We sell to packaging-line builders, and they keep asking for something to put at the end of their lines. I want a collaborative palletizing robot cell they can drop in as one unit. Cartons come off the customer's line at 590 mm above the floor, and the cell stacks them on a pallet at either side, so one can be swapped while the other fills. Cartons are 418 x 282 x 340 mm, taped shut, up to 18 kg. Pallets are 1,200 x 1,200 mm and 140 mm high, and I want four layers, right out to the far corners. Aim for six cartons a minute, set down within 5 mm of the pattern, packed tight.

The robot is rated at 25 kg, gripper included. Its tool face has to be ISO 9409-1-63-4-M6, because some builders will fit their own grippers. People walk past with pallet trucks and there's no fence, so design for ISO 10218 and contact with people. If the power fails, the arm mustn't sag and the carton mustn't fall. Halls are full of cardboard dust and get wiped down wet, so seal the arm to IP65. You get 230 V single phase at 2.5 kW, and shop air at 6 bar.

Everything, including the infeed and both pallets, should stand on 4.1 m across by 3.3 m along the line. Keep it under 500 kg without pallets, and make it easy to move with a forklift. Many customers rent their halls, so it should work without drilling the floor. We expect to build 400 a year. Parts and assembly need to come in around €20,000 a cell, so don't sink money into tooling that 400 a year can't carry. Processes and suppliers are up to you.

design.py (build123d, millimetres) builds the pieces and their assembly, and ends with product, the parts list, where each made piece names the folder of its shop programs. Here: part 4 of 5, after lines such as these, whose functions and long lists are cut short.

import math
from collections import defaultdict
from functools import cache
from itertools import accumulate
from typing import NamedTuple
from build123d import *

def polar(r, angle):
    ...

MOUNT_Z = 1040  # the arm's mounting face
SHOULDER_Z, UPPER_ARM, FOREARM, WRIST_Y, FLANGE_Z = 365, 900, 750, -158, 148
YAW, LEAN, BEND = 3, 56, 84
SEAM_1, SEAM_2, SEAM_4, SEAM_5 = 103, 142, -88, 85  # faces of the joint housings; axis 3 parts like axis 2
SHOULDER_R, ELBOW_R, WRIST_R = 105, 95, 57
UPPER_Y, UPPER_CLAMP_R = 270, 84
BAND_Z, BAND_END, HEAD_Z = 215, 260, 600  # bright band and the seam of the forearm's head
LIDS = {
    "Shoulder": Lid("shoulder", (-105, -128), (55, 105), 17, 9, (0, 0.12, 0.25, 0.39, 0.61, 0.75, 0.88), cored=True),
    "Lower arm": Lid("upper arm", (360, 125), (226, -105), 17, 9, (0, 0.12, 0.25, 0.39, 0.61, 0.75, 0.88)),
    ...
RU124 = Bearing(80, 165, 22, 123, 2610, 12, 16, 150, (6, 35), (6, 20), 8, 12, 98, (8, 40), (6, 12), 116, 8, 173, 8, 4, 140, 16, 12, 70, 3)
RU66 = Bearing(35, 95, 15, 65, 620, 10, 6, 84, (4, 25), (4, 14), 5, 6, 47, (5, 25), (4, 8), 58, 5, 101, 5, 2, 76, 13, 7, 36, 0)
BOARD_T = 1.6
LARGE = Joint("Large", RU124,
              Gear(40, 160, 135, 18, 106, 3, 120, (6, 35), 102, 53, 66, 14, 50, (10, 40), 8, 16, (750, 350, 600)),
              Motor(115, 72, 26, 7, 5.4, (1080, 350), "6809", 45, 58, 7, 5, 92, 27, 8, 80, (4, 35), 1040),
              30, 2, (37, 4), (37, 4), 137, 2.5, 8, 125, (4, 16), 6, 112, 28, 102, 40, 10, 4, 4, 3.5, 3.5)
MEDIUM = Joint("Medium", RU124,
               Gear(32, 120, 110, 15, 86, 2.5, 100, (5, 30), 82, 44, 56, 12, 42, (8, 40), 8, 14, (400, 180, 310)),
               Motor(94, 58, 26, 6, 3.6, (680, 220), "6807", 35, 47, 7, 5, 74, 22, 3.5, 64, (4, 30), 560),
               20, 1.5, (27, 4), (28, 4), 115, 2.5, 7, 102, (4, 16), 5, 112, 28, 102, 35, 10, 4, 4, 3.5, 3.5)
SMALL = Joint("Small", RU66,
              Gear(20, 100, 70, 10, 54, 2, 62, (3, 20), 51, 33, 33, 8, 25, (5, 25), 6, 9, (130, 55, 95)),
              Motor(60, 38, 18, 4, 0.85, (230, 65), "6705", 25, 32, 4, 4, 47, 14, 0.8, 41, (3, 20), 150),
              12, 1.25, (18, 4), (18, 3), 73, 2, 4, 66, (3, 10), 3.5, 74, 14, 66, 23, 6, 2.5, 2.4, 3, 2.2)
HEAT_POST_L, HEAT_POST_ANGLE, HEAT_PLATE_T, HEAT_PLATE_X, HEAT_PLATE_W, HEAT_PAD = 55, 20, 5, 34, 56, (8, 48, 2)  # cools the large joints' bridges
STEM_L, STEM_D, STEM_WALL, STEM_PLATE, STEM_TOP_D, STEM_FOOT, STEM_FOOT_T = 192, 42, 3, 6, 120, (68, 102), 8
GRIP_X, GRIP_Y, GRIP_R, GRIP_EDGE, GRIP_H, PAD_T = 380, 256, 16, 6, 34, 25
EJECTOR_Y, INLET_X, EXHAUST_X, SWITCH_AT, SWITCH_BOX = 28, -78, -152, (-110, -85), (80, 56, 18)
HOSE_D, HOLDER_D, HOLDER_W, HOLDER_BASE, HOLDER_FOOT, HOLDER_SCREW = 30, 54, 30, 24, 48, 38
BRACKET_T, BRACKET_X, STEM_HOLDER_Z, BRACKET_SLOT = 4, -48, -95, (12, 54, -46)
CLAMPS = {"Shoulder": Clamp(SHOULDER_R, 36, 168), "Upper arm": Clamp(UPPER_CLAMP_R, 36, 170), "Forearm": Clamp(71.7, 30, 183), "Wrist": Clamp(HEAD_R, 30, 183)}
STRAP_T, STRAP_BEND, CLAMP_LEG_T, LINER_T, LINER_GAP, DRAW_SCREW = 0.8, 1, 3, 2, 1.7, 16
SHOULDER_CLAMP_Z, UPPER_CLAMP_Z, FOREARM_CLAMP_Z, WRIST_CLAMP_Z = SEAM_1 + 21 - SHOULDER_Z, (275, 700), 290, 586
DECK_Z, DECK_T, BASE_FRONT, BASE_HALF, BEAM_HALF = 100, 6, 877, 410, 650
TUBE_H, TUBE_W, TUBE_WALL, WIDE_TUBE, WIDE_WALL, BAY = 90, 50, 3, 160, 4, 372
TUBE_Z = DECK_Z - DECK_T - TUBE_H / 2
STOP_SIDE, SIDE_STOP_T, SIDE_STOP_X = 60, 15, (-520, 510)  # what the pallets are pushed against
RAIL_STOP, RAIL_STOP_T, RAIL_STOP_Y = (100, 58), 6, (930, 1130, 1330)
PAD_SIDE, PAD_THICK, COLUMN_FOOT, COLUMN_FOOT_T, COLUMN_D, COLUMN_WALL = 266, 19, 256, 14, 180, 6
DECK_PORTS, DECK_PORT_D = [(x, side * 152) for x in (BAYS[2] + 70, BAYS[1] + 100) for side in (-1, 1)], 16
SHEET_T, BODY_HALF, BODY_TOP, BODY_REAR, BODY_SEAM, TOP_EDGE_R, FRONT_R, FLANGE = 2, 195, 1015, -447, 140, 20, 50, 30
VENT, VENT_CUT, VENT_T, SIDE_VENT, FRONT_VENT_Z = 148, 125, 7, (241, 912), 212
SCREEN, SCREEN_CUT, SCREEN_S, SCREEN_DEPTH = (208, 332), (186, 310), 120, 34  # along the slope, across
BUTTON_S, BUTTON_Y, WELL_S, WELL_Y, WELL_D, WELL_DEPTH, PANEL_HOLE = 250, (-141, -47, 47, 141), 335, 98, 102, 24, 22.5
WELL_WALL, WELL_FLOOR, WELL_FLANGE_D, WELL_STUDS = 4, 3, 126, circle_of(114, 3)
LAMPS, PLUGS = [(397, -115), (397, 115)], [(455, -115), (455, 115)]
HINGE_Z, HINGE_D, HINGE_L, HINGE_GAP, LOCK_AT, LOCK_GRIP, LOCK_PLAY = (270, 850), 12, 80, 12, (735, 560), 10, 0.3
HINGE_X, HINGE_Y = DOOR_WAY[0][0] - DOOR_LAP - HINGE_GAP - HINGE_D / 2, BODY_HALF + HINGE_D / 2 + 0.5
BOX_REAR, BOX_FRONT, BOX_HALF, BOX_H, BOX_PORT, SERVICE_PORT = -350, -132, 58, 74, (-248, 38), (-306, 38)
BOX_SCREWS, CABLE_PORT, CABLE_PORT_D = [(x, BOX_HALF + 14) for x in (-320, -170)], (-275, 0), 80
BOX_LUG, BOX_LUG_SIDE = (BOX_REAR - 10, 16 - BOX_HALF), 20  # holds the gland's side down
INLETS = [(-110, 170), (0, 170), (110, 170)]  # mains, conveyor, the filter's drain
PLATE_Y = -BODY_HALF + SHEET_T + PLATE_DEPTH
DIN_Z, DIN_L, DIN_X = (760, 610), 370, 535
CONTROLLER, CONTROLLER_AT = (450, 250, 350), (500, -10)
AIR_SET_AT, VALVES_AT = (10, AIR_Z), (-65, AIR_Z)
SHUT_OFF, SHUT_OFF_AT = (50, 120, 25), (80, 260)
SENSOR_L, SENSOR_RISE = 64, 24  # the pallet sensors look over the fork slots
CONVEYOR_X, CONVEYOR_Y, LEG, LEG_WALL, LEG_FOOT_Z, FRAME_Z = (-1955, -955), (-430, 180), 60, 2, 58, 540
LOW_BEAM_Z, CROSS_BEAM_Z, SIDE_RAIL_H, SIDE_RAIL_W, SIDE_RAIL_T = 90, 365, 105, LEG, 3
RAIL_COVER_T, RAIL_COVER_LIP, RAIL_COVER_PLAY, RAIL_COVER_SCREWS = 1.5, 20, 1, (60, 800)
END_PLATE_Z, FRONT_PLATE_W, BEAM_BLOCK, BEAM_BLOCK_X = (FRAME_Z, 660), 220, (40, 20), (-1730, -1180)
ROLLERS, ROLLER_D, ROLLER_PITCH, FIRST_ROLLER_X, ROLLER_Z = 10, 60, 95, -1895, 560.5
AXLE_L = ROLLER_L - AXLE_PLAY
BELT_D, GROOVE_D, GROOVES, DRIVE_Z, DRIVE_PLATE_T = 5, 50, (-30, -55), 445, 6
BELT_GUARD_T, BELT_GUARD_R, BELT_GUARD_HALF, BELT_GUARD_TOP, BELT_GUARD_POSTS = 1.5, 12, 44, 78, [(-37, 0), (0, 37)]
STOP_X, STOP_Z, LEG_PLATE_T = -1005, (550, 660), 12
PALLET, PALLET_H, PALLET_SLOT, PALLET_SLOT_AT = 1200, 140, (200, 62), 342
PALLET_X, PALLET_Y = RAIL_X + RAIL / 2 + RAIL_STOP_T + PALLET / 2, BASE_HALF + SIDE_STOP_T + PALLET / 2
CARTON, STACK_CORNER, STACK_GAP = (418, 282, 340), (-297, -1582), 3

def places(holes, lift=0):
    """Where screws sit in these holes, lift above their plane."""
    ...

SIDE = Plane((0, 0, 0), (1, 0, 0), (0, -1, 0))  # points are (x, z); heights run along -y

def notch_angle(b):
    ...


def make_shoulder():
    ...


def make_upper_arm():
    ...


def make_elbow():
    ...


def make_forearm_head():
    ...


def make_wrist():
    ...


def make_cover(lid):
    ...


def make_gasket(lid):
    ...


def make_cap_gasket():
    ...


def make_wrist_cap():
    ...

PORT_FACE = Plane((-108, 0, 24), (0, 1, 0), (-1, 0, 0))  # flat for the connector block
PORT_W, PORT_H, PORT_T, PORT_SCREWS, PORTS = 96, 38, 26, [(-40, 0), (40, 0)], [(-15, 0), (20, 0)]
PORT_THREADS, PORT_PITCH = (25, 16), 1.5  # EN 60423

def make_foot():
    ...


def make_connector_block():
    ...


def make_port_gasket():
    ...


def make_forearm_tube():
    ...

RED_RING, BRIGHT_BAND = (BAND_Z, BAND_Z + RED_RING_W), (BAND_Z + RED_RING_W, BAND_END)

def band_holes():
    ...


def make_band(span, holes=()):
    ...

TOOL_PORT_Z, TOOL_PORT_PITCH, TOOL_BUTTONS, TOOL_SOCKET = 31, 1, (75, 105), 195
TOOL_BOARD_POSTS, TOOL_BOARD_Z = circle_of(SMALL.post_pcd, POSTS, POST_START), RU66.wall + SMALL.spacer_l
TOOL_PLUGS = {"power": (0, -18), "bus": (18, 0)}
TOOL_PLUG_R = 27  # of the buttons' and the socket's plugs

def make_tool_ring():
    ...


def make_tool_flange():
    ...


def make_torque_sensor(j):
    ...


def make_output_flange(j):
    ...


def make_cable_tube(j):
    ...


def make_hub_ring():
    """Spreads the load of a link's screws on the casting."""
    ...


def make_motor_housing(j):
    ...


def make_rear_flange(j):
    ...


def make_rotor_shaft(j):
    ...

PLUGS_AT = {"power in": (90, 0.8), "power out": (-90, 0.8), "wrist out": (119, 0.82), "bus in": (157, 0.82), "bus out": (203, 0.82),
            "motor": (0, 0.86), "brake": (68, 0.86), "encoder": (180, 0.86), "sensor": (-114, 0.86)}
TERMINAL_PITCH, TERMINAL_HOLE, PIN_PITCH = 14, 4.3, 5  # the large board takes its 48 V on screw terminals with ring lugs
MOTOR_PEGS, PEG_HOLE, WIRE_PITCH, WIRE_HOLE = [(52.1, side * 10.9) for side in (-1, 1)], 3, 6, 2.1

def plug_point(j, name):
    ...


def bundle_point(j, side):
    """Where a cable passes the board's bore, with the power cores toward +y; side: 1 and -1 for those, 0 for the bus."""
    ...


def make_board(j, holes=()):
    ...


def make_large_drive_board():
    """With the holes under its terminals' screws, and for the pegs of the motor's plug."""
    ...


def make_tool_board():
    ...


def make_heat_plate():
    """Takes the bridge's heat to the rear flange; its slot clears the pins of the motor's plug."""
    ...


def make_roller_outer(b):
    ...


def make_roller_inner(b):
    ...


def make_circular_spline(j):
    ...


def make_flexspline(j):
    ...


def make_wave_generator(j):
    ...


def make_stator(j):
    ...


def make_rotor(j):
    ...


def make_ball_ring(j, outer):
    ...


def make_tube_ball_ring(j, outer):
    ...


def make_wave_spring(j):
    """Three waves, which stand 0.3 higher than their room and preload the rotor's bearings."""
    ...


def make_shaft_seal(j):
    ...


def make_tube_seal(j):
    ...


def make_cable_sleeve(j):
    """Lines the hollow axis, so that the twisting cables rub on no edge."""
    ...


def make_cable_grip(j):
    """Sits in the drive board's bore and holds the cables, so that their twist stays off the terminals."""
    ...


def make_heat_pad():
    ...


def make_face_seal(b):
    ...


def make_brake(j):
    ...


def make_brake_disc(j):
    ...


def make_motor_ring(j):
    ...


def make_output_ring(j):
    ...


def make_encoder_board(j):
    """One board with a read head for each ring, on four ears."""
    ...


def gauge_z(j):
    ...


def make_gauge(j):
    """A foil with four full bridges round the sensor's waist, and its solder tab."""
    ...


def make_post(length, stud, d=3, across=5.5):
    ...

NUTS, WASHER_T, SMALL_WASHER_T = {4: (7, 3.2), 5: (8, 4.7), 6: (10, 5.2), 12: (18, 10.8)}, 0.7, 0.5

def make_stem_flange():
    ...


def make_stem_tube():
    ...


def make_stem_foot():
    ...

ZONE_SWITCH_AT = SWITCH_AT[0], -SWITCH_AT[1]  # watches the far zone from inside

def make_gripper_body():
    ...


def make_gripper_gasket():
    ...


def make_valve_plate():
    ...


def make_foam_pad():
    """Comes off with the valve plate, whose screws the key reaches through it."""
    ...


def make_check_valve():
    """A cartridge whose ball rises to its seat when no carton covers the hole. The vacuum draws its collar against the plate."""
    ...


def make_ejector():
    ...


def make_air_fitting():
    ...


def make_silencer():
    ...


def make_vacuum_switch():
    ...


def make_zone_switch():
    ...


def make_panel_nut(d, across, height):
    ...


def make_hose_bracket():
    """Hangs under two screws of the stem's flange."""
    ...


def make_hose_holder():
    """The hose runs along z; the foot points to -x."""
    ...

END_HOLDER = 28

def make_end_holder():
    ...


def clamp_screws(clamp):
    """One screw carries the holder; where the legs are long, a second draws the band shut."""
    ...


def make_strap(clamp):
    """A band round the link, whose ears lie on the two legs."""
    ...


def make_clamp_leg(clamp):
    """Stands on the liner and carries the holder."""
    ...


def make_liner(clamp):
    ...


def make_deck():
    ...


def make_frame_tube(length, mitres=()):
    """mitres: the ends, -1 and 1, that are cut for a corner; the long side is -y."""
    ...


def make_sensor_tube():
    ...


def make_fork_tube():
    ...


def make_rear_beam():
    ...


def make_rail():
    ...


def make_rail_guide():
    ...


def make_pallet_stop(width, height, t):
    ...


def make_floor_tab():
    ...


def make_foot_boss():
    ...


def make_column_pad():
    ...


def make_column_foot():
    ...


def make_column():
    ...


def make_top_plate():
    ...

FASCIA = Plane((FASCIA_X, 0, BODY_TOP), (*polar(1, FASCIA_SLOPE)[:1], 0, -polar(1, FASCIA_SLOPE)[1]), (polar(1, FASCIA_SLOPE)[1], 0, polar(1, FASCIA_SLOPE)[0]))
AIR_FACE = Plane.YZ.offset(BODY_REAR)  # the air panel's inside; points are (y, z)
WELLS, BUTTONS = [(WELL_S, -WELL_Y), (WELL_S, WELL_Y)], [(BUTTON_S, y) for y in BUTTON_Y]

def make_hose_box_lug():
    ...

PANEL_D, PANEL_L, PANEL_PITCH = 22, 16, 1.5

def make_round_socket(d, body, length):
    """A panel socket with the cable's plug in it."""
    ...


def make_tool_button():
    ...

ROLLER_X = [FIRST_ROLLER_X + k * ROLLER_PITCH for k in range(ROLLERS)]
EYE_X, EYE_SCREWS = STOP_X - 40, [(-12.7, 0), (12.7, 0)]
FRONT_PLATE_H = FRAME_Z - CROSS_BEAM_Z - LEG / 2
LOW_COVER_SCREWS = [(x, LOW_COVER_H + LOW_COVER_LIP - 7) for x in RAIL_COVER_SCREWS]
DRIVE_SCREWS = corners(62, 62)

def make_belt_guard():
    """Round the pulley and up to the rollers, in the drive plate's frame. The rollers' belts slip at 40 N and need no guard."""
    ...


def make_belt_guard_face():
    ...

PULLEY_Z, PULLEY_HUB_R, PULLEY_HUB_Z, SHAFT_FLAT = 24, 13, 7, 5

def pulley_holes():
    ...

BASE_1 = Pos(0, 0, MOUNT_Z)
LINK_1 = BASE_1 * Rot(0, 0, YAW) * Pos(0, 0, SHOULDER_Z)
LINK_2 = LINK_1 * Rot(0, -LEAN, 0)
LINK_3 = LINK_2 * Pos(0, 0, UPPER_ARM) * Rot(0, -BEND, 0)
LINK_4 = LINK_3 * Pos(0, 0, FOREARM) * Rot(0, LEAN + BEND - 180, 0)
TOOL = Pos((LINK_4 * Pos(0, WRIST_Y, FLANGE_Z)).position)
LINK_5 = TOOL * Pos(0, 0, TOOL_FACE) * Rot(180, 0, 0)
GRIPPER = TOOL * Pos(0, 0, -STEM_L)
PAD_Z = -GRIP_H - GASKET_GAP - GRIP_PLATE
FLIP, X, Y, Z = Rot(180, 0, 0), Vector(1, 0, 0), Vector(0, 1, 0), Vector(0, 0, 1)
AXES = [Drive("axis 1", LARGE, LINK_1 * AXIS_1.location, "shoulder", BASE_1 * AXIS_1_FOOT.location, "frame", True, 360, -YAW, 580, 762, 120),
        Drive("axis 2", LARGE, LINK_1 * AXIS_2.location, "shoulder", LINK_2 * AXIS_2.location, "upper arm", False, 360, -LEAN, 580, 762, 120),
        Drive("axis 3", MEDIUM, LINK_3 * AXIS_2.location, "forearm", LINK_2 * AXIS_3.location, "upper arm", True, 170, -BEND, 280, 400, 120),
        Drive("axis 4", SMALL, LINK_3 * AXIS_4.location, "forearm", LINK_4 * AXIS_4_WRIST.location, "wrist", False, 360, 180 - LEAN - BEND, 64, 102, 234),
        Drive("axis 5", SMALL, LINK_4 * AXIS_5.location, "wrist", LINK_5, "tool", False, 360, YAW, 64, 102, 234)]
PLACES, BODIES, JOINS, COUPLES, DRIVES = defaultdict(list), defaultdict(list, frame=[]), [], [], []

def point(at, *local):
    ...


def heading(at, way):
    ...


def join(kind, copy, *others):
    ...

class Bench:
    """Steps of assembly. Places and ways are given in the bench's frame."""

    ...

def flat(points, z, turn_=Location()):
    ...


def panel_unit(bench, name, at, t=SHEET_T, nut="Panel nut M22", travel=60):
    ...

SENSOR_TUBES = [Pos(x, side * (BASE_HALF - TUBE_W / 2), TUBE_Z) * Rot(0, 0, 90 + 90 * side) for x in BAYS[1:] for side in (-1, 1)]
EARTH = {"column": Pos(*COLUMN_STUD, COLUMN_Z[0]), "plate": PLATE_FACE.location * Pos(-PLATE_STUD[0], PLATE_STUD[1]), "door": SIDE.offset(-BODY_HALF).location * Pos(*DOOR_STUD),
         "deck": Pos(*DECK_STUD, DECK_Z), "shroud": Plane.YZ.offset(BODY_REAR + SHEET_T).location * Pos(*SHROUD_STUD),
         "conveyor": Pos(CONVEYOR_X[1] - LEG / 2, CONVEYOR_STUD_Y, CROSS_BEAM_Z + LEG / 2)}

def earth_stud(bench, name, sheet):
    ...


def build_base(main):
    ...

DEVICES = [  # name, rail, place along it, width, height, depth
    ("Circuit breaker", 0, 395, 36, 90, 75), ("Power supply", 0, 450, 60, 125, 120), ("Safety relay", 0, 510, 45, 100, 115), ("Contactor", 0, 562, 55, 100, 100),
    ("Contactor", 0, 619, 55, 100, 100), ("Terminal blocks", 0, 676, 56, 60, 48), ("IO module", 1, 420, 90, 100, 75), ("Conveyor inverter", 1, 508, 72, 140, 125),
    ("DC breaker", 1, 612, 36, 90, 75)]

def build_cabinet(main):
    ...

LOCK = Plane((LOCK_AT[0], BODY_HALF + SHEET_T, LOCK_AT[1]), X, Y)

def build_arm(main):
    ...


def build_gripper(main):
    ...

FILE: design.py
END_HOLDER_AT = Pos(BRACKET_X - BRACKET_T / 2 - END_HOLDER, 0, STEM_HOLDER_Z)
CLAMP_SEATS = [("Shoulder", LINK_1 * Pos(0, 0, SHOULDER_CLAMP_Z), "shoulder", "Shoulder housing-1"),
               *[("Upper arm", LINK_2 * Pos(0, UPPER_Y, z), "upper arm", "Upper arm-1") for z in UPPER_CLAMP_Z],
               ("Forearm", LINK_3 * Pos(0, 0, FOREARM_CLAMP_Z), "forearm", "Forearm tube-1"), ("Wrist", LINK_3 * Pos(0, 0, WRIST_CLAMP_Z), "forearm", "Forearm tube-1")]


def build_dress(main):
    box = Bench(Pos(0, 0, BODY_TOP))
    sheet = box.put("Hose box")
    join("weld", box.put("Hose box end", Plane.YZ.offset(BOX_REAR).location, -X), sheet, box.put("Hose box lug", Pos(*BOX_LUG), -X))
    panel_unit(box, "Hose gland", SIDE.offset(BOX_HALF).location * Pos(*BOX_PORT), nut="Panel nut M40")
    join("snap", sheet, *box.each("Service socket", [SIDE.offset(BOX_HALF).location * Pos(*SERVICE_PORT)]))
    main.group("hose box", box, Z, 100)
    main.screws((4, 8), flat(BOX_SCREWS + [BOX_LUG], BODY_TOP + SHEET_T), "Button screw")
    for name, at, body, link in CLAMP_SEATS:
        bench, clamp, leg = main.on(at, body), CLAMPS[name], HOLDER_BASE / 2 + CLAMP_LEG_T
        liner = bench.wound(f"{name} clamp liner")
        join("glue", liner, link)
        join("clamp", liner, bench.wound(f"{name} strap"))
        bench.step([bench.place(f"{name} clamp leg", SIDE.offset(y).location) for y in (HOLDER_BASE / 2, -leg)], X, 100)
        bench.put("Hose holder", Pos(clamp.reach, 0, 0), X)
        seats = [(x, leg + STRAP_T * (x == clamp_screws(clamp)[-1])) for x in clamp_screws(clamp)]
        bench.screws((5, 40), [Pos(x, y, 0) * Rot(-90, 0, 0) for x, y in seats])
        bench.each("Locknut M5", [Pos(x, -y, 0) * Rot(90, 0, 0) for x, y in seats], 15)


def roller_frame(x, z=ROLLER_Z, y=CONVEYOR_Y[1] - SIDE_RAIL_W):
    return Plane((x, y, z), X, Y).location


CONVEYOR_DRIVE = roller_frame(ROLLER_X[-1], DRIVE_Z) * Pos(0, 0, GROOVES[1] - PULLEY_Z)

def build_conveyor(main):
    frame = Bench()
    (x0, x1), (y0, y1) = ((a + LEG / 2, b - LEG / 2) for a, b in (CONVEYOR_X, CONVEYOR_Y))
    middle, across, upright = ((x0 + x1) / 2, (y0 + y1) / 2), Rot(0, 0, 90), Rot(0, 90, 0)
    spots = [(x0, y0), (x1, y0), (x1, y1), (x0, y1)]
    legs, tops = [frame.put("Conveyor leg", Pos(*spots[0], (FRAME_Z + LEG_FOOT_Z) / 2) * upright)], []
    for k, (a, b) in enumerate(zip(spots, spots[1:] + spots[:1])):
        way, centre = (Vector(b) - Vector(a)).normalized(), ((a[0] + b[0]) / 2, (a[1] + b[1]) / 2)
        beams = [frame.put("Conveyor cross beam", Pos(*centre, z) * across, way if k < 3 else -X) if k % 2 else frame.put("Conveyor beam", Pos(*centre, z), way)
                 for z in (LOW_BEAM_Z, CROSS_BEAM_Z if k % 2 else FRAME_Z - LEG / 2)]
        if k < 3:
            legs.append(frame.put("Conveyor leg", Pos(*b, (FRAME_Z + LEG_FOOT_Z) / 2) * upright, way))
        for beam in beams:
            join("weld", beam, legs[k], legs[(k + 1) % 4])
        tops.append(beams[1])
    for leg, at in zip(legs, flat(spots, LEG_FOOT_Z - LEG_PLATE_T)):
        join("weld", leg, frame.put("Conveyor foot plate", at, -Z))
    rails = [frame.put(name, Pos(CONVEYOR_X[0], y, FRAME_Z)) for name, y in (("Near side rail", CONVEYOR_Y[0] + SIDE_RAIL_W), ("Far side rail", CONVEYOR_Y[1] - SIDE_RAIL_W))]
    join("weld", rails[0], tops[0])
    join("weld", rails[1], tops[2])
    join("weld", tops[1], frame.put("Drive plate", CONVEYOR_DRIVE * Pos(0, 0, DRIVE_PLATE_T) * FLIP))
    join("weld", stop := frame.put("End stop", Pos(0, middle[1], 0)), *rails)
    join("weld", frame.put("End plate", Plane.YZ.offset(CONVEYOR_X[1]).location * Pos(middle[1], sum(END_PLATE_Z) / 2), X), stop, *rails)
    front = Plane.YZ.offset(CONVEYOR_X[1] - 2 * LEG_WALL - SHEET_T).location * Pos(CONVEYOR_Y[0] + LEG + FRONT_PLATE_W / 2, FRAME_Z - FRONT_PLATE_H / 2)
    join("weld", frame.put("Front plate", front, X), tops[1], legs[1])
    join("weld", tops[0], *[frame.put("Beam block", Pos(x, y0, FRAME_Z - LEG - BEAM_BLOCK[1] / 2) * across, -Y) for x in BEAM_BLOCK_X])
    earth_stud(frame, "conveyor", tops[1])
    for k, at in enumerate(flat(spots, 0)):
        foot = Bench(at)
        foot.put("Conveyor levelling foot")
        foot.put("Nut M12", Pos(0, 0, LEG_FOOT_Z - LEG_PLATE_T - NUTS[12][1]), travel=90)
        frame.group(f"conveyor foot {k + 1}", foot, -Z, 70)

    drive = frame.on(CONVEYOR_DRIVE)
    motor, shaft = drive.step([drive.place("Gear motor"), drive.place("Gear motor shaft", body="conveyor drive")], -Z, 60)
    drive.screws((6, 16), flat(DRIVE_SCREWS, DRIVE_PLATE_T))
    driver = drive.put("Belt pulley", travel=30, body="conveyor drive")
    frame.on(CONVEYOR_DRIVE, "conveyor drive").screws((4, 8), places(pulley_holes()[0]), "Set screw")
    DRIVES.append({"joint": "conveyor drive", "by": [motor, shaft], "rated": 6, "peak": 9, "speed": 600, "brake": False})
    rollers = []
    for k, x in enumerate(ROLLER_X):
        rollers.append(frame.step([frame.place("Roller axle", roller_frame(x)), frame.place("Roller", roller_frame(x), f"roller {k + 1}")], Z, 150)[1])
    ends = (Pos(0, 0, SIDE_RAIL_T), Pos(0, 0, -AXLE_L) * FLIP)
    frame.screws((8, 16), [roller_frame(x) * end for end in ends for x in ROLLER_X])
    belt = frame.wound("Drive belt", CONVEYOR_DRIVE * Pos(0, 0, PULLEY_Z) * Rot(0, 0, -90))
    COUPLES.append({"follows": f"roller {ROLLERS}", "drive": "conveyor drive", "between": [rollers[-1], driver], "belt": belt})
    for k in range(ROLLERS - 2, -1, -1):
        belt = frame.wound("Roller belt", roller_frame(ROLLER_X[k]) * Pos(0, 0, GROOVES[k % 2]))
        COUPLES.append({"follows": f"roller {k + 1}", "drive": f"roller {k + 2}", "between": rollers[k:k + 2], "belt": belt})
    drive.each("Medium post", flat(BELT_GUARD_POSTS, DRIVE_PLATE_T), 200)
    guard = Bench(CONVEYOR_DRIVE * Pos(0, 0, DRIVE_PLATE_T) * FLIP)
    join("weld", guard.put("Belt guard"), guard.put("Belt guard face", Pos(0, 0, -MEDIUM.post_l - BELT_GUARD_T), -Z))
    frame.steps.append({"group": "belt guard", "steps": guard.steps})
    frame.along(["@belt guard"], MEDIUM.post_l * Y, -150 * X)
    drive.screws((3, 6), flat(BELT_GUARD_POSTS, DRIVE_PLATE_T + MEDIUM.post_l + BELT_GUARD_T))
    cover, at = Bench(), Pos(CONVEYOR_X[0], CONVEYOR_Y[1], FRAME_Z + SIDE_RAIL_H) * FLIP
    seats = flat([point(at, x, RAIL_COVER_LIP - 8)[:2] for x in RAIL_COVER_SCREWS], FRAME_Z + SIDE_RAIL_H)
    join("press", cover.put("Rail cover", at), *cover.each("Clinch nut M3", [seat_ * Pos(0, 0, -SIDE_RAIL_T - RAIL_COVER_T) * FLIP for seat_ in seats], 20))
    frame.group("rail cover", cover, Y, 150)
    frame.screws((3, 6), seats, "Button screw")
    near = frame.on(Pos(CONVEYOR_X[0], CONVEYOR_Y[0] + SIDE_RAIL_W, FRAME_Z))
    near.put("Near rail cover", way=-Y)
    near.screws((3, 5), [SIDE.location * at for at in flat(LOW_COVER_SCREWS, SIDE_RAIL_T + SHEET_T)], "Button screw")
    frame.put("Carton sensor", EYE)
    frame.screws((3, 16), [EYE * at for at in flat(EYE_SCREWS, 11)])
    main.group("conveyor", frame, -X, 500)


EYE = Pos(EYE_X, CONVEYOR_Y[0] + SIDE_RAIL_W / 2 + 4, FRAME_Z + SIDE_RAIL_H)


def carton(bench, at, way=Z, travel=400):
    join("glue", box := bench.put("Carton", at, way, travel), bench.wound("Packing tape", at))
    return box


def build_load(main):
    pallets = [main.put("Pallet", Pos(PALLET_X, side * PALLET_Y, 0), X, 1300, body) for side, body in ((-1, "frame"), (1, "empty pallet"))]
    (long, wide, high), (x, y) = CARTON, STACK_CORNER
    low = [carton(main, Pos(x + long / 2 + i * (long + STACK_GAP), y + wide / 2 + k * (wide + STACK_GAP), PALLET_H)) for i in range(2) for k in range(3)]
    for box in low:
        join("rests", box, pallets[0])
    for i, k in ((0, 0), (0, 1), (1, 0), (1, 1), (2, 1)):
        top = carton(main, Pos(x + wide / 2 + i * (wide + 1), y + long / 2 + k * (long + STACK_GAP), PALLET_H + high) * Rot(0, 0, 90))
        join("rests", top, *[low[3 * column + row] for column in {0: (0,), 1: (0, 1), 2: (1,)}[i] for row in (k, k + 1)])
    carton(main.on(GRIPPER, "tool"), Pos(0, 0, PAD_Z - PAD_T - high), -X, 1000)


def lay_out():
    main, station = Bench(), Bench()  # the station is fitted out on trestles
    build_base(station)
    build_cabinet(station)
    main.group("station", station)
    for build in (build_arm, build_gripper, build_dress, build_conveyor, build_load):
        build(main)
    return main.steps


def hinge(name, on, moves, at, **more):
    return {"name": name, "type": "hinge", "on": on, "moves": moves, "at": point(at, 0, 0, 0), "axis": heading(at, Z), **more}


def joints():
    """The axes have the bare arm's ranges; in the station the controller keeps them off the cabinet and within the hose's slack."""
    out = []
    for a in AXES:
        on, moves = (a.output_body, a.housing_body) if a.carried else (a.housing_body, a.output_body)
        out += [hinge(a.name, on, moves, a.housing, range=[-a.limit - a.angle, a.limit - a.angle]), hinge(a.name + " rotor", a.housing_body, a.name + " rotor", a.housing)]
    out += [hinge("conveyor drive", "frame", "conveyor drive", CONVEYOR_DRIVE)]
    out += [hinge(f"roller {k + 1}", "frame", f"roller {k + 1}", roller_frame(x)) for k, x in enumerate(ROLLER_X)]
    return out + [hinge("door", "frame", "door", Pos(HINGE_X, HINGE_Y, HINGE_Z[0]), range=[0, 180], after={"lock": 90}),
                  hinge("lock", "door", "lock", LOCK.location, range=[0, 90], holds_by=["Lock handle-1", "Lock body-1"]),
                  {"name": "pallet change", "type": "slide", "on": "frame", "moves": "empty pallet", "at": [PALLET_X, PALLET_Y, 0], "axis": [1, 0, 0], "range": [0, 1500], "loose": True}]


# ================================================================ cables and hose
POWER, RETURN, BUS, LEAD, EARTH_WIRE, AIR, SHEATH = "red rubber", "black rubber", "green rubber", "grey rubber", "yellow rubber", "blue rubber", "black rubber"


def via(body, frame, *points):
    return [(body, (frame * Pos(*p)).position) for p in points]


def fixed(*points):
    return via("frame", Location(), *points)


def cable(d, finish, *legs):
    """A cable along straight legs, its corners rounded to four diameters or as far as the legs allow."""
    route = [stop for leg in legs for stop in leg]
    spans = [b[1] - a[1] for a, b in zip(route, route[1:])]
    ways = [span.normalized() for span in spans]
    wants = [0, *(math.tan(math.radians(a.get_angle(b)) / 2) for a, b in zip(ways, ways[1:])), 0]
    radii = [min(4 * d, 0.98 * span.length / max(a + b, 0.001)) for span, a, b in zip(spans, wants, wants[1:])]
    through = [(*route[0], ways[0])]
    for k, (body, at) in enumerate(route[1:-1], 1):
        back = wants[k] * min(radii[k - 1], radii[k])
        through += [(body, at - ways[k - 1] * back, ways[k - 1]), (body, at + ways[k] * back, ways[k])] if back > 1 else [(body, at, (ways[k - 1] + ways[k]).normalized())]
    return drawn(d, finish, through + [(*route[-1], ways[-1])])


def drawn(d, finish, through):
    return {"d": d, "finish": finish, "through": [[body, [round(v, 2) for v in at], [round(v, 4) for v in way]] for body, at, way in through]}


def hose():
    """From its gland round the foot, then from holder to holder with a loop over each joint."""
    holders = [[(body, (at * Pos(CLAMPS[name].reach, 0, end * HOLDER_W / 2)).position, Vector(heading(at, Z))) for end in (-1, 1)] for name, at, body, _ in CLAMP_SEATS]

    def loose(body, frame, at, way):
        return body, (frame * Pos(*at)).position, Vector(heading(frame, Vector(way).normalized()))

    floor = Location()
    return drawn(HOSE_D, "#2b2b2d rubber", [
        loose("frame", floor, (BOX_PORT[0], 10 - BOX_HALF, BODY_TOP + BOX_PORT[1]), -Y), loose("frame", floor, (BOX_PORT[0], -130, BODY_TOP + BOX_PORT[1]), -Y),
        loose("frame", floor, (-140, -260, 1000), (1, -0.15, -0.3)), loose("frame", floor, (20, -262, 988), (1, 0.15, 0.15)),
        loose("frame", floor, (166, -95, 1050), (0.1, 1, 0.08)), *holders[0], loose("shoulder", LINK_1, (152, 25, -10), (-0.2, 0.3, 1)),
        *holders[1], *holders[2], loose("upper arm", LINK_2, (140, 120, UPPER_ARM + 105), (-0.7, -0.8, 0.45)), *holders[3], *holders[4],
        loose("wrist", LINK_4, (100, WRIST_Y + 75, -95), (0.2, -0.6, 1)), loose("tool", TOOL, (END_HOLDER_AT.position.X, 0, 48), -Z),
        loose("tool", TOOL * END_HOLDER_AT, (0, 0, -HOLDER_W / 2), -Z)])


def gripper_cables():
    x, z = END_HOLDER_AT.position.X, STEM_L + STEM_HOLDER_Z - HOLDER_W / 2
    tubes = [cable(8, SHEATH, via("tool", GRIPPER, (x, side * 5, z + 10), (x, side * 5, z - 12), (INLET_X, side * EJECTOR_Y, 36), (INLET_X, side * EJECTOR_Y, 6))) for side in (-1, 1)]
    ends = ((-2, SWITCH_AT[0] + 20, SWITCH_AT[1] + 15, SWITCH_BOX[2]), (2, *ZONE_SWITCH_AT, 5))
    return tubes + [cable(4, SHEATH, via("tool", GRIPPER, (x - 9, y, z + 10), (x - 9, y, z - 14), (a, b, top + 26), (a, b, top))) for y, a, b, top in ends]


def plug(axis, name):
    """A plug's place in the frame of its joint, whose board lies face down."""
    x, y = plug_point(axis.joint, name)
    return x, -y


def joint_leads(axis):
    """Motor, brake, encoders and torque sensor to the plugs under the drive board."""
    j, b, m = axis.joint, axis.joint.bearing, axis.joint.motor

    def lead(d, finish, name, *points):
        return cable(d, finish, via(axis.housing_body, axis.housing, *points, (*plug(axis, name), j.board)))

    brake, notch, beside = -PLUGS_AT["brake"][0], notch_angle(b), max(j.barrel, j.waist_d) / 2 + 2.5
    return [lead(j.lead_d - 1, SHEATH, "motor", (j.lead_r, 0, j.stack_back - m.winding), (j.lead_r, 0, j.rear - 8), (*plug(axis, "motor"), j.board + 10)),
            lead(2, LEAD, "brake", (*polar(m.brake_d / 2 - 1.5, brake), j.brake_back), (*polar(m.brake_d / 2 + 2, brake), j.reader + 4), (*plug(axis, "brake"), j.board + 5)),
            lead(1.5, LEAD, "encoder", (7 - m.brake_d / 2, 0, j.reader - BOARD_T)),
            lead(1.5, LEAD, "sensor", (*polar(j.waist_d / 2 + 2, notch), gauge_z(j) - 3), (*polar(beside, notch), j.spline_front + 3), (*polar(beside, notch), j.rear - 2),
                 (*plug(axis, "sensor"), j.board + 8))]


def to_plug(axis, name, d, side):
    """From a plug on top of a drive board up to where the cable can turn; side: which of its poles."""
    j, (x, y) = axis.joint, plug(axis, name)
    x += side * (TERMINAL_PITCH if j is not SMALL and name.startswith("power") else PIN_PITCH) / 2
    return via(axis.housing_body, axis.housing, (x, y, j.board - BOARD_T), (x, y, j.board - BOARD_T - 3.5 * d - 3))


def through_joint(axis, name, d, side):
    """From a plug through the board's grip and the hollow axis, where the cable is free to twist, to the next link's room."""
    j, (x, y) = axis.joint, bundle_point(axis.joint, side)
    y = -y if axis.carried else y
    return (to_plug(axis, name, d, side) + via(axis.housing_body, axis.housing, (x, y, j.board - BOARD_T - 3.5 * d - 3), (x, y, j.rear))
            + via(axis.output_body, axis.output, (x, y, j.bearing.proud)))


def trunk(kind, side, finish, heavy, light):
    """One core of the 48 V line, or the bus, from the foot from board to board as far as the tool."""
    one, two, three, four, five = AXES
    into, out, x = kind + " in", kind + " out", 5 * side
    port, (tool_x, tool_y), top = PORTS[kind == "bus"][0] + 2.2 * side, TOOL_PLUGS[kind], TOOL_BOARD_Z + BOARD_T

    def bore(axis, name, d, beyond):
        legs = through_joint(axis, name, d, side)
        return legs + [(axis.output_body, legs[-1][1] + Vector(heading(axis.output, Z)) * beyond)]

    return [cable(heavy, finish, bore(one, into, heavy, SEAM_1 - RU124.proud - PORT_FACE.origin.Z), via("frame", BASE_1, (-70, port, PORT_FACE.origin.Z), (-122, port, PORT_FACE.origin.Z))),
            cable(heavy, finish, to_plug(one, out, heavy, side), via("shoulder", LINK_1, (plug(two, into)[0] + x, -76, -50), (plug(two, into)[0] + x, -76, -plug(two, into)[1])),
                  to_plug(two, into, heavy, side)[:1]),
            cable(heavy, finish, bore(two, out, heavy, 110), via("upper arm", LINK_2, (x, UPPER_Y, 200), (x, UPPER_Y, UPPER_ARM - 200)), bore(three, into, heavy, 110)[::-1]),
            cable(light, finish, to_plug(three, "wrist out" if side else out, light, side), via("forearm", LINK_3, (x, -35, 110), (x, 0, BAND_Z), (x, 0, HEAD_Z), (x, 30, FOREARM - 70)), to_plug(four, into, light, side)[::-1]),
            cable(light, finish, bore(four, out, light, 17.5), via("wrist", LINK_4, (x, WRIST_Y + 42.5, -46)), to_plug(five, into, light, side)[::-1]),
            cable(light, finish, bore(five, out, light, top + 12 - RU66.proud), via("tool", LINK_5, (tool_x + side * WIRE_PITCH / 2, tool_y, top + 12), (tool_x + side * WIRE_PITCH / 2, tool_y, top)))]


def tool_cables():
    """From the tool board to the socket and the two guiding buttons."""
    def lead(d, angle, end, across=0):
        top = TOOL_BOARD_Z + BOARD_T
        return cable(d, LEAD, via("tool", LINK_5 * Rot(0, 0, angle), (TOOL_PLUG_R - 4, across, top), (TOOL_PLUG_R + 3, across, top + 2.4), (end, across, top + 2.4)))

    return [lead(3, TOOL_SOCKET, WRIST_R - 6)] + [lead(1.2, angle, WRIST_R - 18, across) for angle in TOOL_BUTTONS for across in (-1, 1)]


LOOM_Y, SHROUD_LANE = -15, -135  # the wiring's plane before the rail units, and its way past the column
BREAKER, SUPPLY, RELAY, CONTACTOR_1, CONTACTOR_2, TERMINALS, IO, INVERTER, DC_BREAKER = range(len(DEVICES))


def terminal(device, up, across=0, y=LOOM_Y):
    """From a front terminal of a rail unit out to the loom."""
    _, rail, x, _, height, depth = DEVICES[device]
    z = DIN_Z[rail] + up * (height / 2 - 4)
    return fixed((x + across, PLATE_Y + 0.7 * depth, z), (x + across, y, z))


def controller_port(k, y=LOOM_Y):
    x, top = CONTROLLER_AT[0] - 180 + 40 * k, DECK_Z + CONTROLLER[2]
    return fixed((x, y, top), (x, y, top + 45))


def behind(at, depth, y=LOOM_Y + 40):
    """From the back of a panel unit to the loom."""
    start, clear = ((at * Pos(0, 0, -z)).position for z in (depth, depth + 45))
    return fixed(start, clear) + fixed((clear.X - 35, y, clear.Z - 45))


def into_shroud(z, y=SHROUD_LANE):
    """From the loom through the cabinet's window and past the column."""
    return fixed((BODY_SEAM + 120, y, z), (-COLUMN_D / 2 - 60, y, z))


def up_to_box(x, y, z):
    return fixed((x, y, z + 120), (x, y, BODY_TOP + BOX_PORT[1]))


def from_gland(k, z=0):
    y, level_ = INLETS[k]
    return fixed((BODY_REAR - 24, y, level_ + z), (BODY_REAR + 90, y, level_ + z))


def power_cables():
    isolator, socket_z = FASCIA.location * Pos(*WELLS[1], -WELL_DEPTH), MOUNT_Z + PORT_FACE.origin.Z
    cables_ = [cable(10, SHEATH, from_gland(0), into_shroud(500)[::-1], fixed((330, 90, 520)), behind(isolator * Pos(-10, 0), 49, 90)[::-1]),
               cable(7, SHEATH, behind(isolator * Pos(10, 0), 49, 70), terminal(BREAKER, 1, y=70)[::-1]),
               cable(7, SHEATH, terminal(BREAKER, -1, y=10), terminal(TERMINALS, -1, -18, 10)[::-1]),
               cable(7, SHEATH, terminal(TERMINALS, -1, 18, 25), controller_port(9, 25)[::-1]),
               cable(5, SHEATH, terminal(TERMINALS, -1, y=0), terminal(SUPPLY, -1, y=0)[::-1]),
               cable(5, SHEATH, terminal(TERMINALS, 1, -18, 20), terminal(INVERTER, 1, y=20)[::-1]),
               cable(12, SHEATH, controller_port(7, -30), terminal(DC_BREAKER, -1, y=-30)[::-1]),
               cable(12, SHEATH, terminal(DC_BREAKER, 1, y=-30), terminal(CONTACTOR_1, -1, y=-30)[::-1]),
               cable(12, SHEATH, terminal(CONTACTOR_1, 1, y=-45), terminal(CONTACTOR_2, 1, y=-45)[::-1]),
               cable(12, SHEATH, terminal(CONTACTOR_2, -1, y=45), fixed((330, 45, 660)), into_shroud(660), fixed((-280, PORTS[0][0], 800), (-280, PORTS[0][0], socket_z), (-191, PORTS[0][0], socket_z))),
               cable(8, BUS, controller_port(0, -60), into_shroud(540), fixed((-275, PORTS[1][0], 780), (-275, PORTS[1][0], socket_z), (-183, PORTS[1][0], socket_z)))]
    studs = {name: at * Pos(0, 0, 1.5) for name, at in EARTH.items()}
    return cables_ + [cable(3, EARTH_WIRE, terminal(TERMINALS, 1, 18, -100), via("frame", studs["plate"], (0, 30, 75), (0, 30, 0), (0, 6, 0))),
                      cable(3, EARTH_WIRE, terminal(TERMINALS, 1, 6, 100), fixed((250, 100, 600)), via("door", studs["door"], (-40, 0, 30), (-30, 0, 0), (-6, 0, 0))),
                      cable(3, EARTH_WIRE, terminal(TERMINALS, 1, -6, 55), fixed((215, 55, 620)), via("frame", studs["column"], (12, 0, 200), (18, 0, 20), (18, 0, 0), (6, 0, 0))),
                      cable(3, EARTH_WIRE, terminal(TERMINALS, -1, 9, 80), fixed((330, 80, 640)), via("frame", studs["deck"], (22, 0, 400), (22, 0, 0), (6, 0, 0))),
                      cable(3, EARTH_WIRE, terminal(TERMINALS, -1, -9, 95), fixed((330, 95, 620)), into_shroud(620, -SHROUD_LANE), via("frame", studs["shroud"], (0, 24, 60), (0, 24, 0), (0, 6, 0))),
                      cable(3, EARTH_WIRE, behind(isolator * Pos(0, 12), 49, 110), terminal(TERMINALS, 1, 24, 110)[::-1]),
                      cable(3, EARTH_WIRE, behind(FASCIA.location * Pos(*WELLS[1]) * Pos(*WELL_STUDS[1]), SHEET_T + 12, 125), terminal(TERMINALS, 1, 12, 125)[::-1]),
                      cable(3, EARTH_WIRE, via("frame", CONVEYOR_DRIVE, (44, 0, -170), (44, 0, -225)), via("frame", studs["conveyor"], (0, 24, 0), (0, 6, 0)))]


def control_cables():
    panel, screen = FASCIA.location, FASCIA.location * Pos(SCREEN_S + 75, 0)
    links = [(terminal(SUPPLY, 1, -20, -25), terminal(RELAY, 1, -12, -25)), (terminal(SUPPLY, -1, -20, -35), terminal(IO, 1, -36, -35)),
             (terminal(SUPPLY, 1, 0, 35), behind(screen * Pos(0, 60), SCREEN_DEPTH, 35)), (controller_port(5, 60), behind(screen * Pos(0, 90), SCREEN_DEPTH, 60)),
             (terminal(SUPPLY, -1, 20, 80), fixed((BASE_FRONT - 60, 55, FRONT_VENT_Z + 55), (BASE_FRONT - 100, 55, FRONT_VENT_Z + 55), (BASE_FRONT - 100, 80, 520))),
             (terminal(RELAY, 1, 0, 5), behind(panel * Pos(*WELLS[0], -WELL_DEPTH), 49, 5)), (terminal(RELAY, -1, -12, -20), controller_port(4, -20)),
             (terminal(RELAY, 1, 12, -10), terminal(CONTACTOR_1, 1, -14, -10)), (terminal(RELAY, -1, 12, -55), terminal(CONTACTOR_2, -1, -14, -55)),
             (terminal(RELAY, -1, 0, -28), terminal(INVERTER, 1, 24, -28)), (terminal(IO, -1, 36, -5), controller_port(3, -5)), (terminal(IO, -1, 28, -40), terminal(INVERTER, -1, -24, -40)),
             (behind(panel * Pos(*BUTTONS[0]), PANEL_L, -5)[:2], behind(screen * Pos(0, -110), SCREEN_DEPTH)[:2]),
             *[(terminal(IO, 1, 36 - 8 * k, 30 + 10 * k), behind(panel * Pos(*at), PANEL_L, 30 + 10 * k)) for k, at in enumerate(BUTTONS[1:])],
             *[(terminal(IO, 1, 4 - 8 * k, 15 + 50 * k), behind(Pos(*at, BODY_TOP), PANEL_L, 15 + 50 * k)) for k, at in enumerate(LAMPS)],
             *[(terminal(IO, -1, 20 - 8 * k, -28) + fixed((330, -28, 520 + 10 * k)) + into_shroud(520 + 10 * k), via("frame", AIR_FACE.location, (y + 22, z - 28, 62), (y + 22, z - 28, 120)))
               for k, (y, z) in enumerate((AIR_SET_AT, VALVES_AT))],
             (terminal(IO, 1, -20, -60) + fixed((330, -60, 680)) + into_shroud(680) + up_to_box(BOX_PORT[0], -22, 680), fixed((BOX_PORT[0], -BOX_HALF, BODY_TOP + BOX_PORT[1]))),
             (controller_port(1, -45) + into_shroud(560) + up_to_box(SERVICE_PORT[0], 0, 620), fixed((SERVICE_PORT[0], 22 - BOX_HALF, BODY_TOP + SERVICE_PORT[1])))]
    for k, (tube, (x, y)) in enumerate(zip(SENSOR_TUBES, DECK_PORTS[2:] + DECK_PORTS[:2])):
        sensor = via("frame", tube, (0, SENSOR_L - TUBE_W / 2, SENSOR_RISE), (0, SENSOR_L + 20, SENSOR_RISE)) + fixed((x, y, TUBE_Z), (x, y, 580 + 10 * k))
        links.append((terminal(IO, -1, -36 + 8 * k, -70) + fixed((330, -70, 580 + 10 * k)) + (into_shroud(580 + 10 * k, math.copysign(SHROUD_LANE, y)) if x < 0 else []), sensor))
    return [cable(4, LEAD, a, b[::-1]) for a, b in links]


def conveyor_cables():
    box, eye = (CONVEYOR_DRIVE * Pos(58, 0, -135)).position, (EYE * Pos(16, 0, 5)).position

    def lead(d, start, z, y, *ends):
        down = fixed((BODY_REAR - 80, 0, INLETS[1][1] + z), (BODY_REAR - 170, y, DECK_Z + d / 2), (CONVEYOR_X[1] + 70, y, DECK_Z + d / 2))
        return cable(d, SHEATH, start, fixed((330, 0, 470 + z)), into_shroud(470 + z, -SHROUD_LANE), from_gland(1, z)[::-1], down,
                     fixed((CONVEYOR_X[1] + 25, ends[0].Y, 260), (CONVEYOR_X[1] + 25, ends[0].Y, ends[0].Z), *ends))

    return [lead(7, terminal(INVERTER, -1, y=0), 2.3, 6, box), lead(4, terminal(IO, -1, -4, 0), -3.7, -6, eye + Vector(50, -46), eye + Vector(25, 0), eye)]


def air_tubes():
    """From the shut-off valve through regulator and valves to the hose, and the filter's drain."""
    (y, z), (valve_y, _), (inlet_y, inlet_z) = AIR_SET_AT, VALVES_AT, SHUT_OFF_AT

    def on_panel(*points):
        return via("frame", AIR_FACE.location, *points)

    tubes = [cable(10, AIR, on_panel((inlet_y, inlet_z, -SHEET_T - 10), (inlet_y, inlet_z, 120), (inlet_y + 50, z, 120), (inlet_y + 50, z, 40), (y + 28, z, 40))),
             cable(8, AIR, on_panel((y - 28, z, 40), (valve_y + 28, z, 40))),
             cable(6, AIR, on_panel((y, z - 36, 50), (y, z - 100, 50)), from_gland(2)[::-1])]
    for side in (-1, 1):
        gland = BOX_PORT[0] + 8 * side
        tubes.append(cable(8, AIR, on_panel((valve_y + 12 * side, z + 18, 62), (valve_y + 12 * side, z + 18, gland - BODY_REAR)),
                           up_to_box(gland, 0, 700), fixed((gland, -BOX_HALF, BODY_TOP + BOX_PORT[1]))))
    return tubes


def cables():
    arm = trunk("power", 1, POWER, LARGE.core_d, SMALL.core_d) + trunk("power", -1, RETURN, LARGE.core_d, SMALL.core_d) + trunk("bus", 0, BUS, LARGE.bus_d, SMALL.bus_d)
    return [hose(), *gripper_cables(), *arm, *tool_cables(), *(lead for axis in AXES for lead in joint_leads(axis)),
            *power_cables(), *control_cables(), *conveyor_cables(), *air_tubes()]


def pose(x, y, z, turn_=0):
    """The axes' angles that hold the carton's bottom at a place, turned about the vertical."""
    out, up = math.sqrt(x * x + y * y - WRIST_Y ** 2), z + CARTON[2] + PAD_T - PAD_Z + STEM_L + FLANGE_Z - MOUNT_Z - SHOULDER_Z
    yaw = math.degrees(math.atan2(y, x) - math.atan2(WRIST_Y, -out))
    bend = math.acos((out * out + up * up - UPPER_ARM ** 2 - FOREARM ** 2) / (2 * UPPER_ARM * FOREARM))
    lean = math.atan2(out, up) - math.atan2(FOREARM * math.sin(bend), UPPER_ARM + FOREARM * math.cos(bend))
    shoulder, elbow = LEAN - math.degrees(lean), BEND - math.degrees(bend)
    return {axis.name: round(angle, 2) for axis, angle in zip(AXES, (YAW - yaw, shoulder, elbow, shoulder + elbow, yaw - YAW - turn_))}


def show():
    (x, y, z), (long, wide, high) = point(GRIPPER, 0, 0, PAD_Z - PAD_T - CARTON[2]), CARTON
    to_x, to_y, to_z = STACK_CORNER[0] + 2.5 * wide + 2 * STACK_GAP, STACK_CORNER[1] + long / 2 - 1, PALLET_H + high + 0.5
    moves = [(pose(x - 25, y + 10, z + 80), 0, 0.5), (pose(x - 60, y, z + 420), 0, 1), (pose(to_x + 50, to_y - 50, z + 420), 1100, 2),
             (pose(to_x + 50, to_y - 50, z + 340, 90), 1500, 0.8), (pose(to_x + 30, to_y - 30, to_z + 60, 90), 1900, 1), (pose(to_x, to_y, to_z, 90), 2200, 0.6)]
    return [{"move": {**axes, "conveyor drive": belt}, "seconds": seconds} for axes, belt, seconds in moves] + [{"light": True, "seconds": 0.4}]


# ================================================================ the product
A356, AL, AL_HARD, S235, DC01, STAINLESS = "aluminium A356", "aluminium 6061-T6", "aluminium 7075-T6", "mild steel S235", "steel DC01", "stainless steel 304"
SILVER, COVER_GREY, SATIN, DARK, BLACK = "#c9cace paint", "#a6a7ab paint", "aluminium", "#404144 paint", "#343537 paint"


def made(folder, material, finish, **more):
    return {"folder": folder, "material": material, "finish": finish, **more}


def bought(name, finish, material, grams, **more):
    return {"bought": name, "finish": finish, "material": material, "grams": round(grams, 1), **more}


def copies(name, piece):
    return [at * piece for at in PLACES[name]]


if __name__ == "__main__":
    order = lay_out()
    assembly = Compound(children=[
        *copies("Foot", make_foot()),  # Foot
        *copies("Shoulder housing", make_shoulder()),  # Shoulder housing
        *copies("Upper arm", make_upper_arm()),  # Upper arm
        *copies("Elbow housing", make_elbow()),  # Elbow housing
        *copies("Forearm tube", make_forearm_tube()),  # Forearm tube
        *copies("Forearm head", make_forearm_head()),  # Forearm head
        *copies("Wrist housing", make_wrist()),  # Wrist housing
        *copies("Shoulder cover", make_cover(LIDS["Shoulder"])),  # Shoulder cover
        *copies("Shoulder gasket", make_gasket(LIDS["Shoulder"])),  # Shoulder gasket
        *copies("Lower arm cover", make_cover(LIDS["Lower arm"])),  # Lower arm cover
        *copies("Lower arm gasket", make_gasket(LIDS["Lower arm"])),  # Lower arm gasket
        *copies("Upper arm cover", make_cover(LIDS["Upper arm"])),  # Upper arm cover
        *copies("Upper arm gasket", make_gasket(LIDS["Upper arm"])),  # Upper arm gasket
        *copies("Elbow cover", make_cover(LIDS["Elbow"])),  # Elbow cover
        *copies("Elbow gasket", make_gasket(LIDS["Elbow"])),  # Elbow gasket
        *copies("Forearm cover", make_cover(LIDS["Forearm"])),  # Forearm cover
        *copies("Forearm gasket", make_gasket(LIDS["Forearm"])),  # Forearm gasket
        *copies("Wrist cap", make_wrist_cap()),  # Wrist cap
        *copies("Wrist cap gasket", make_cap_gasket()),  # Wrist cap gasket
        *copies("Port gasket", make_port_gasket()),  # Port gasket
        *copies("Red ring", make_band(RED_RING)),  # Red ring
        *copies("Bright band", make_band(BRIGHT_BAND, band_holes())),  # Bright band
        *copies("Tool ring", make_tool_ring()),  # Tool ring
        *copies("Tool flange", make_tool_flange()),  # Tool flange
        *copies("Tool board", make_tool_board()),  # Tool board
        *copies("Connector block", make_connector_block()),  # Connector block
        *copies("Power socket", make_round_socket(PORT_THREADS[0], 34, 56)),  # Power socket
        *copies("Signal socket", make_round_socket(PORT_THREADS[1], 21, 48)),  # Signal socket
        *copies("Tool socket", make_round_socket(8, 11, 7)),  # Tool socket
        *copies("Guiding button", make_tool_button()),  # Guiding button
        *copies("Large motor housing", make_motor_housing(LARGE)),  # Large motor housing
        *copies("Large rear flange", make_rear_flange(LARGE)),  # Large rear flange
        *copies("Large torque sensor", make_torque_sensor(LARGE)),  # Large torque sensor
        *copies("Large output flange", make_output_flange(LARGE)),  # Large output flange
        *copies("Large rotor shaft", make_rotor_shaft(LARGE)),  # Large rotor shaft
        *copies("Large cable tube", make_cable_tube(LARGE)),  # Large cable tube

        *copies("Large stator", make_stator(LARGE)),  # Large stator
        *copies("Large rotor", make_rotor(LARGE)),  # Large rotor
        *copies("Large circular spline", make_circular_spline(LARGE)),  # Large circular spline
        *copies("Large flexspline", make_flexspline(LARGE)),  # Large flexspline
        *copies("Large wave generator", make_wave_generator(LARGE)),  # Large wave generator
        *copies("Large ball bearing inner ring", make_ball_ring(LARGE, False)),  # Large ball bearing inner ring
        *copies("Large ball bearing outer ring", make_ball_ring(LARGE, True)),  # Large ball bearing outer ring
        *copies("Large tube bearing inner ring", make_tube_ball_ring(LARGE, False)),  # Large tube bearing inner ring
        *copies("Large tube bearing outer ring", make_tube_ball_ring(LARGE, True)),  # Large tube bearing outer ring
        *copies("Large shaft seal", make_shaft_seal(LARGE)),  # Large shaft seal
        *copies("Large tube seal", make_tube_seal(LARGE)),  # Large tube seal
        *copies("Large cable sleeve", make_cable_sleeve(LARGE)),  # Large cable sleeve
        *copies("Large wave spring", make_wave_spring(LARGE)),  # Large wave spring
        *copies("Large brake", make_brake(LARGE)),  # Large brake
        *copies("Large brake disc", make_brake_disc(LARGE)),  # Large brake disc
        *copies("Large motor encoder ring", make_motor_ring(LARGE)),  # Large motor encoder ring
        *copies("Large output encoder ring", make_output_ring(LARGE)),  # Large output encoder ring
        *copies("Large encoder board", make_encoder_board(LARGE)),  # Large encoder board
        *copies("Large strain gauges", make_gauge(LARGE)),  # Large strain gauges
        *copies("Medium motor housing", make_motor_housing(MEDIUM)),  # Medium motor housing
        *copies("Medium rear flange", make_rear_flange(MEDIUM)),  # Medium rear flange
        *copies("Medium torque sensor", make_torque_sensor(MEDIUM)),  # Medium torque sensor
        *copies("Medium output flange", make_output_flange(MEDIUM)),  # Medium output flange
        *copies("Medium rotor shaft", make_rotor_shaft(MEDIUM)),  # Medium rotor shaft
        *copies("Medium cable tube", make_cable_tube(MEDIUM)),  # Medium cable tube
        *copies("Medium stator", make_stator(MEDIUM)),  # Medium stator
        *copies("Medium rotor", make_rotor(MEDIUM)),  # Medium rotor
        *copies("Medium circular spline", make_circular_spline(MEDIUM)),  # Medium circular spline
        *copies("Medium flexspline", make_flexspline(MEDIUM)),  # Medium flexspline
        *copies("Medium wave generator", make_wave_generator(MEDIUM)),  # Medium wave generator
        *copies("Medium ball bearing inner ring", make_ball_ring(MEDIUM, False)),  # Medium ball bearing inner ring
        *copies("Medium ball bearing outer ring", make_ball_ring(MEDIUM, True)),  # Medium ball bearing outer ring
        *copies("Medium tube bearing inner ring", make_tube_ball_ring(MEDIUM, False)),  # Medium tube bearing inner ring
        *copies("Medium tube bearing outer ring", make_tube_ball_ring(MEDIUM, True)),  # Medium tube bearing outer ring
        *copies("Medium shaft seal", make_shaft_seal(MEDIUM)),  # Medium shaft seal
        *copies("Medium tube seal", make_tube_seal(MEDIUM)),  # Medium tube seal
        *copies("Medium cable sleeve", make_cable_sleeve(MEDIUM)),  # Medium cable sleeve
        *copies("Medium wave spring", make_wave_spring(MEDIUM)),  # Medium wave spring
        *copies("Medium brake", make_brake(MEDIUM)),  # Medium brake
        *copies("Medium brake disc", make_brake_disc(MEDIUM)),  # Medium brake disc
        *copies("Medium motor encoder ring", make_motor_ring(MEDIUM)),  # Medium motor encoder ring
        *copies("Medium output encoder ring", make_output_ring(MEDIUM)),  # Medium output encoder ring
        *copies("Medium encoder board", make_encoder_board(MEDIUM)),  # Medium encoder board
        *copies("Medium strain gauges", make_gauge(MEDIUM)),  # Medium strain gauges
        *copies("Small motor housing", make_motor_housing(SMALL)),  # Small motor housing
        *copies("Small rear flange", make_rear_flange(SMALL)),  # Small rear flange
        *copies("Small torque sensor", make_torque_sensor(SMALL)),  # Small torque sensor
        *copies("Small output flange", make_output_flange(SMALL)),  # Small output flange
        *copies("Small rotor shaft", make_rotor_shaft(SMALL)),  # Small rotor shaft
        *copies("Small cable tube", make_cable_tube(SMALL)),  # Small cable tube
        *copies("Small stator", make_stator(SMALL)),  # Small stator
        *copies("Small rotor", make_rotor(SMALL)),  # Small rotor
        *copies("Small circular spline", make_circular_spline(SMALL)),  # Small circular spline
        *copies("Small flexspline", make_flexspline(SMALL)),  # Small flexspline
        *copies("Small wave generator", make_wave_generator(SMALL)),  # Small wave generator
        *copies("Small ball bearing inner ring", make_ball_ring(SMALL, False)),  # Small ball bearing inner ring
        *copies("Small ball bearing outer ring", make_ball_ring(SMALL, True)),  # Small ball bearing outer ring
        *copies("Small tube bearing inner ring", make_tube_ball_ring(SMALL, False)),  # Small tube bearing inner ring
        *copies("Small tube bearing outer ring", make_tube_ball_ring(SMALL, True)),  # Small tube bearing outer ring
        *copies("Small shaft seal", make_shaft_seal(SMALL)),  # Small shaft seal
        *copies("Small tube seal", make_tube_seal(SMALL)),  # Small tube seal
        *copies("Small cable sleeve", make_cable_sleeve(SMALL)),  # Small cable sleeve
        *copies("Small wave spring", make_wave_spring(SMALL)),  # Small wave spring
        *copies("Small brake", make_brake(SMALL)),  # Small brake
        *copies("Small brake disc", make_brake_disc(SMALL)),  # Small brake disc
        *copies("Small motor encoder ring", make_motor_ring(SMALL)),  # Small motor encoder ring
        *copies("Small output encoder ring", make_output_ring(SMALL)),  # Small output encoder ring
        *copies("Small encoder board", make_encoder_board(SMALL)),  # Small encoder board
        *copies("Small strain gauges", make_gauge(SMALL)),  # Small strain gauges
        *copies("Large crossed roller outer ring", make_roller_outer(RU124)),  # Large crossed roller outer ring
        *copies("Large crossed roller inner ring", make_roller_inner(RU124)),  # Large crossed roller inner ring
        *copies("Large face seal", make_face_seal(RU124)),  # Large face seal
        *copies("Large post", make_post(LARGE.post_l, 6)),  # Large post
        *copies("Medium post", make_post(MEDIUM.post_l, 6)),  # Medium post
        *copies("Large spacer", make_post(LARGE.spacer_l, 6)),  # Large spacer
        *copies("Large drive board", make_large_drive_board()),  # Large drive board
        *copies("Large cable grip", make_cable_grip(LARGE)),  # Large cable grip
        *copies("Heat plate", make_heat_plate()),  # Heat plate
        *copies("Heat post", make_post(HEAT_POST_L, 6, 5, 10)),  # Heat post
        *copies("Heat pad", make_heat_pad()),  # Heat pad
        *copies("Hub ring", make_hub_ring()),  # Hub ring
        *copies("Small crossed roller outer ring", make_roller_outer(RU66)),  # Small crossed roller outer ring
        *copies("Small crossed roller inner ring", make_roller_inner(RU66)),  # Small crossed roller inner ring
        *copies("Small face seal", make_face_seal(RU66)),  # Small face seal
        *copies("Small post", make_post(SMALL.post_l, 3.5)),  # Small post
        *copies("Small spacer", make_post(SMALL.spacer_l, 6)),  # Small spacer
        *copies("Small drive board", make_board(SMALL)),  # Small drive board
        *copies("Small cable grip", make_cable_grip(SMALL)),  # Small cable grip
        *copies("Stem flange", make_stem_flange()),  # Stem flange
        *copies("Stem tube", make_stem_tube()),  # Stem tube
        *copies("Stem foot", make_stem_foot()),  # Stem foot
        *copies("Gripper body", make_gripper_body()),  # Gripper body
        *copies("Valve plate", make_valve_plate()),  # Valve plate
        *copies("Gripper gasket", make_gripper_gasket()),  # Gripper gasket
        *copies("Foam pad", make_foam_pad()),  # Foam pad
        *copies("Hose bracket", make_hose_bracket()),  # Hose bracket
        *copies("Check valve", make_check_valve()),  # Check valve
        *copies("Ejector", make_ejector()),  # Ejector
        *copies("Air fitting", make_air_fitting()),  # Air fitting
        *copies("Silencer", make_silencer()),  # Silencer
        *copies("Vacuum switch", make_vacuum_switch()),  # Vacuum switch
        *copies("Zone switch", make_zone_switch()),  # Zone switch
        *copies("Panel nut M10", make_panel_nut(10, 14, 4)),  # Panel nut M10
        *copies("Panel nut M22", make_panel_nut(PANEL_D, 27, 6)),  # Panel nut M22
        *copies("Panel nut M40", make_panel_nut(40, 46, 7)),  # Panel nut M40
        *copies("Hose holder", make_hose_holder()),  # Hose holder
        *copies("End holder", make_end_holder()),  # End holder
        *copies("Shoulder strap", make_strap(CLAMPS["Shoulder"])),  # Shoulder strap
        *copies("Shoulder clamp leg", make_clamp_leg(CLAMPS["Shoulder"])),  # Shoulder clamp leg
        *copies("Shoulder clamp liner", make_liner(CLAMPS["Shoulder"])),  # Shoulder clamp liner
        *copies("Upper arm strap", make_strap(CLAMPS["Upper arm"])),  # Upper arm strap
        *copies("Upper arm clamp leg", make_clamp_leg(CLAMPS["Upper arm"])),  # Upper arm clamp leg
        *copies("Upper arm clamp liner", make_liner(CLAMPS["Upper arm"])),  # Upper arm clamp liner
        *copies("Forearm strap", make_strap(CLAMPS["Forearm"])),  # Forearm strap
        *copies("Forearm clamp leg", make_clamp_leg(CLAMPS["Forearm"])),  # Forearm clamp leg
        *copies("Forearm clamp liner", make_liner(CLAMPS["Forearm"])),  # Forearm clamp liner
        *copies("Wrist strap", make_strap(CLAMPS["Wrist"])),  # Wrist strap
        *copies("Wrist clamp leg", make_clamp_leg(CLAMPS["Wrist"])),  # Wrist clamp leg
        *copies("Wrist clamp liner", make_liner(CLAMPS["Wrist"])),  # Wrist clamp liner
        *copies("Deck", make_deck()),  # Deck
        *copies("Front tube", make_frame_tube(2 * BASE_HALF, (-1, 1))),  # Front tube
        *copies("Corner tube", make_frame_tube(BAY + TUBE_W, (1,))),  # Corner tube
        *copies("Inner tube", make_frame_tube(BAY)),  # Inner tube
        *copies("Sensor tube", make_sensor_tube()),  # Sensor tube
        *copies("Fork tube", make_fork_tube()),  # Fork tube
        *copies("Rear beam", make_rear_beam()),  # Rear beam
        *copies("Floor tab", make_floor_tab()),  # Floor tab
        *copies("Foot boss", make_foot_boss()),  # Foot boss
        *copies("Column pad", make_column_pad()),  # Column pad
        *copies("Column foot", make_column_foot()),  # Column foot
        *copies("Column", make_column()),  # Column
        *copies("Column top plate", make_top_plate()),  # Column top plate
        *copies("Rail guide", make_rail_guide()),  # Rail guide
        *copies("Side stop", make_pallet_stop(STOP_SIDE, STOP_SIDE, SIDE_STOP_T)),  # Side stop
        *copies("Rail stop", make_pallet_stop(*RAIL_STOP, RAIL_STOP_T)),  # Rail stop
        *copies("Belt guard", make_belt_guard()),  # Belt guard
        *copies("Belt guard face", make_belt_guard_face()),  # Belt guard face
        *copies("Hose box lug", make_hose_box_lug()),  # Hose box lug
        *copies("Rail foot", make_floor_tab()),  # Rail foot
        *copies("Locator rail", make_rail()),  # Locator rail
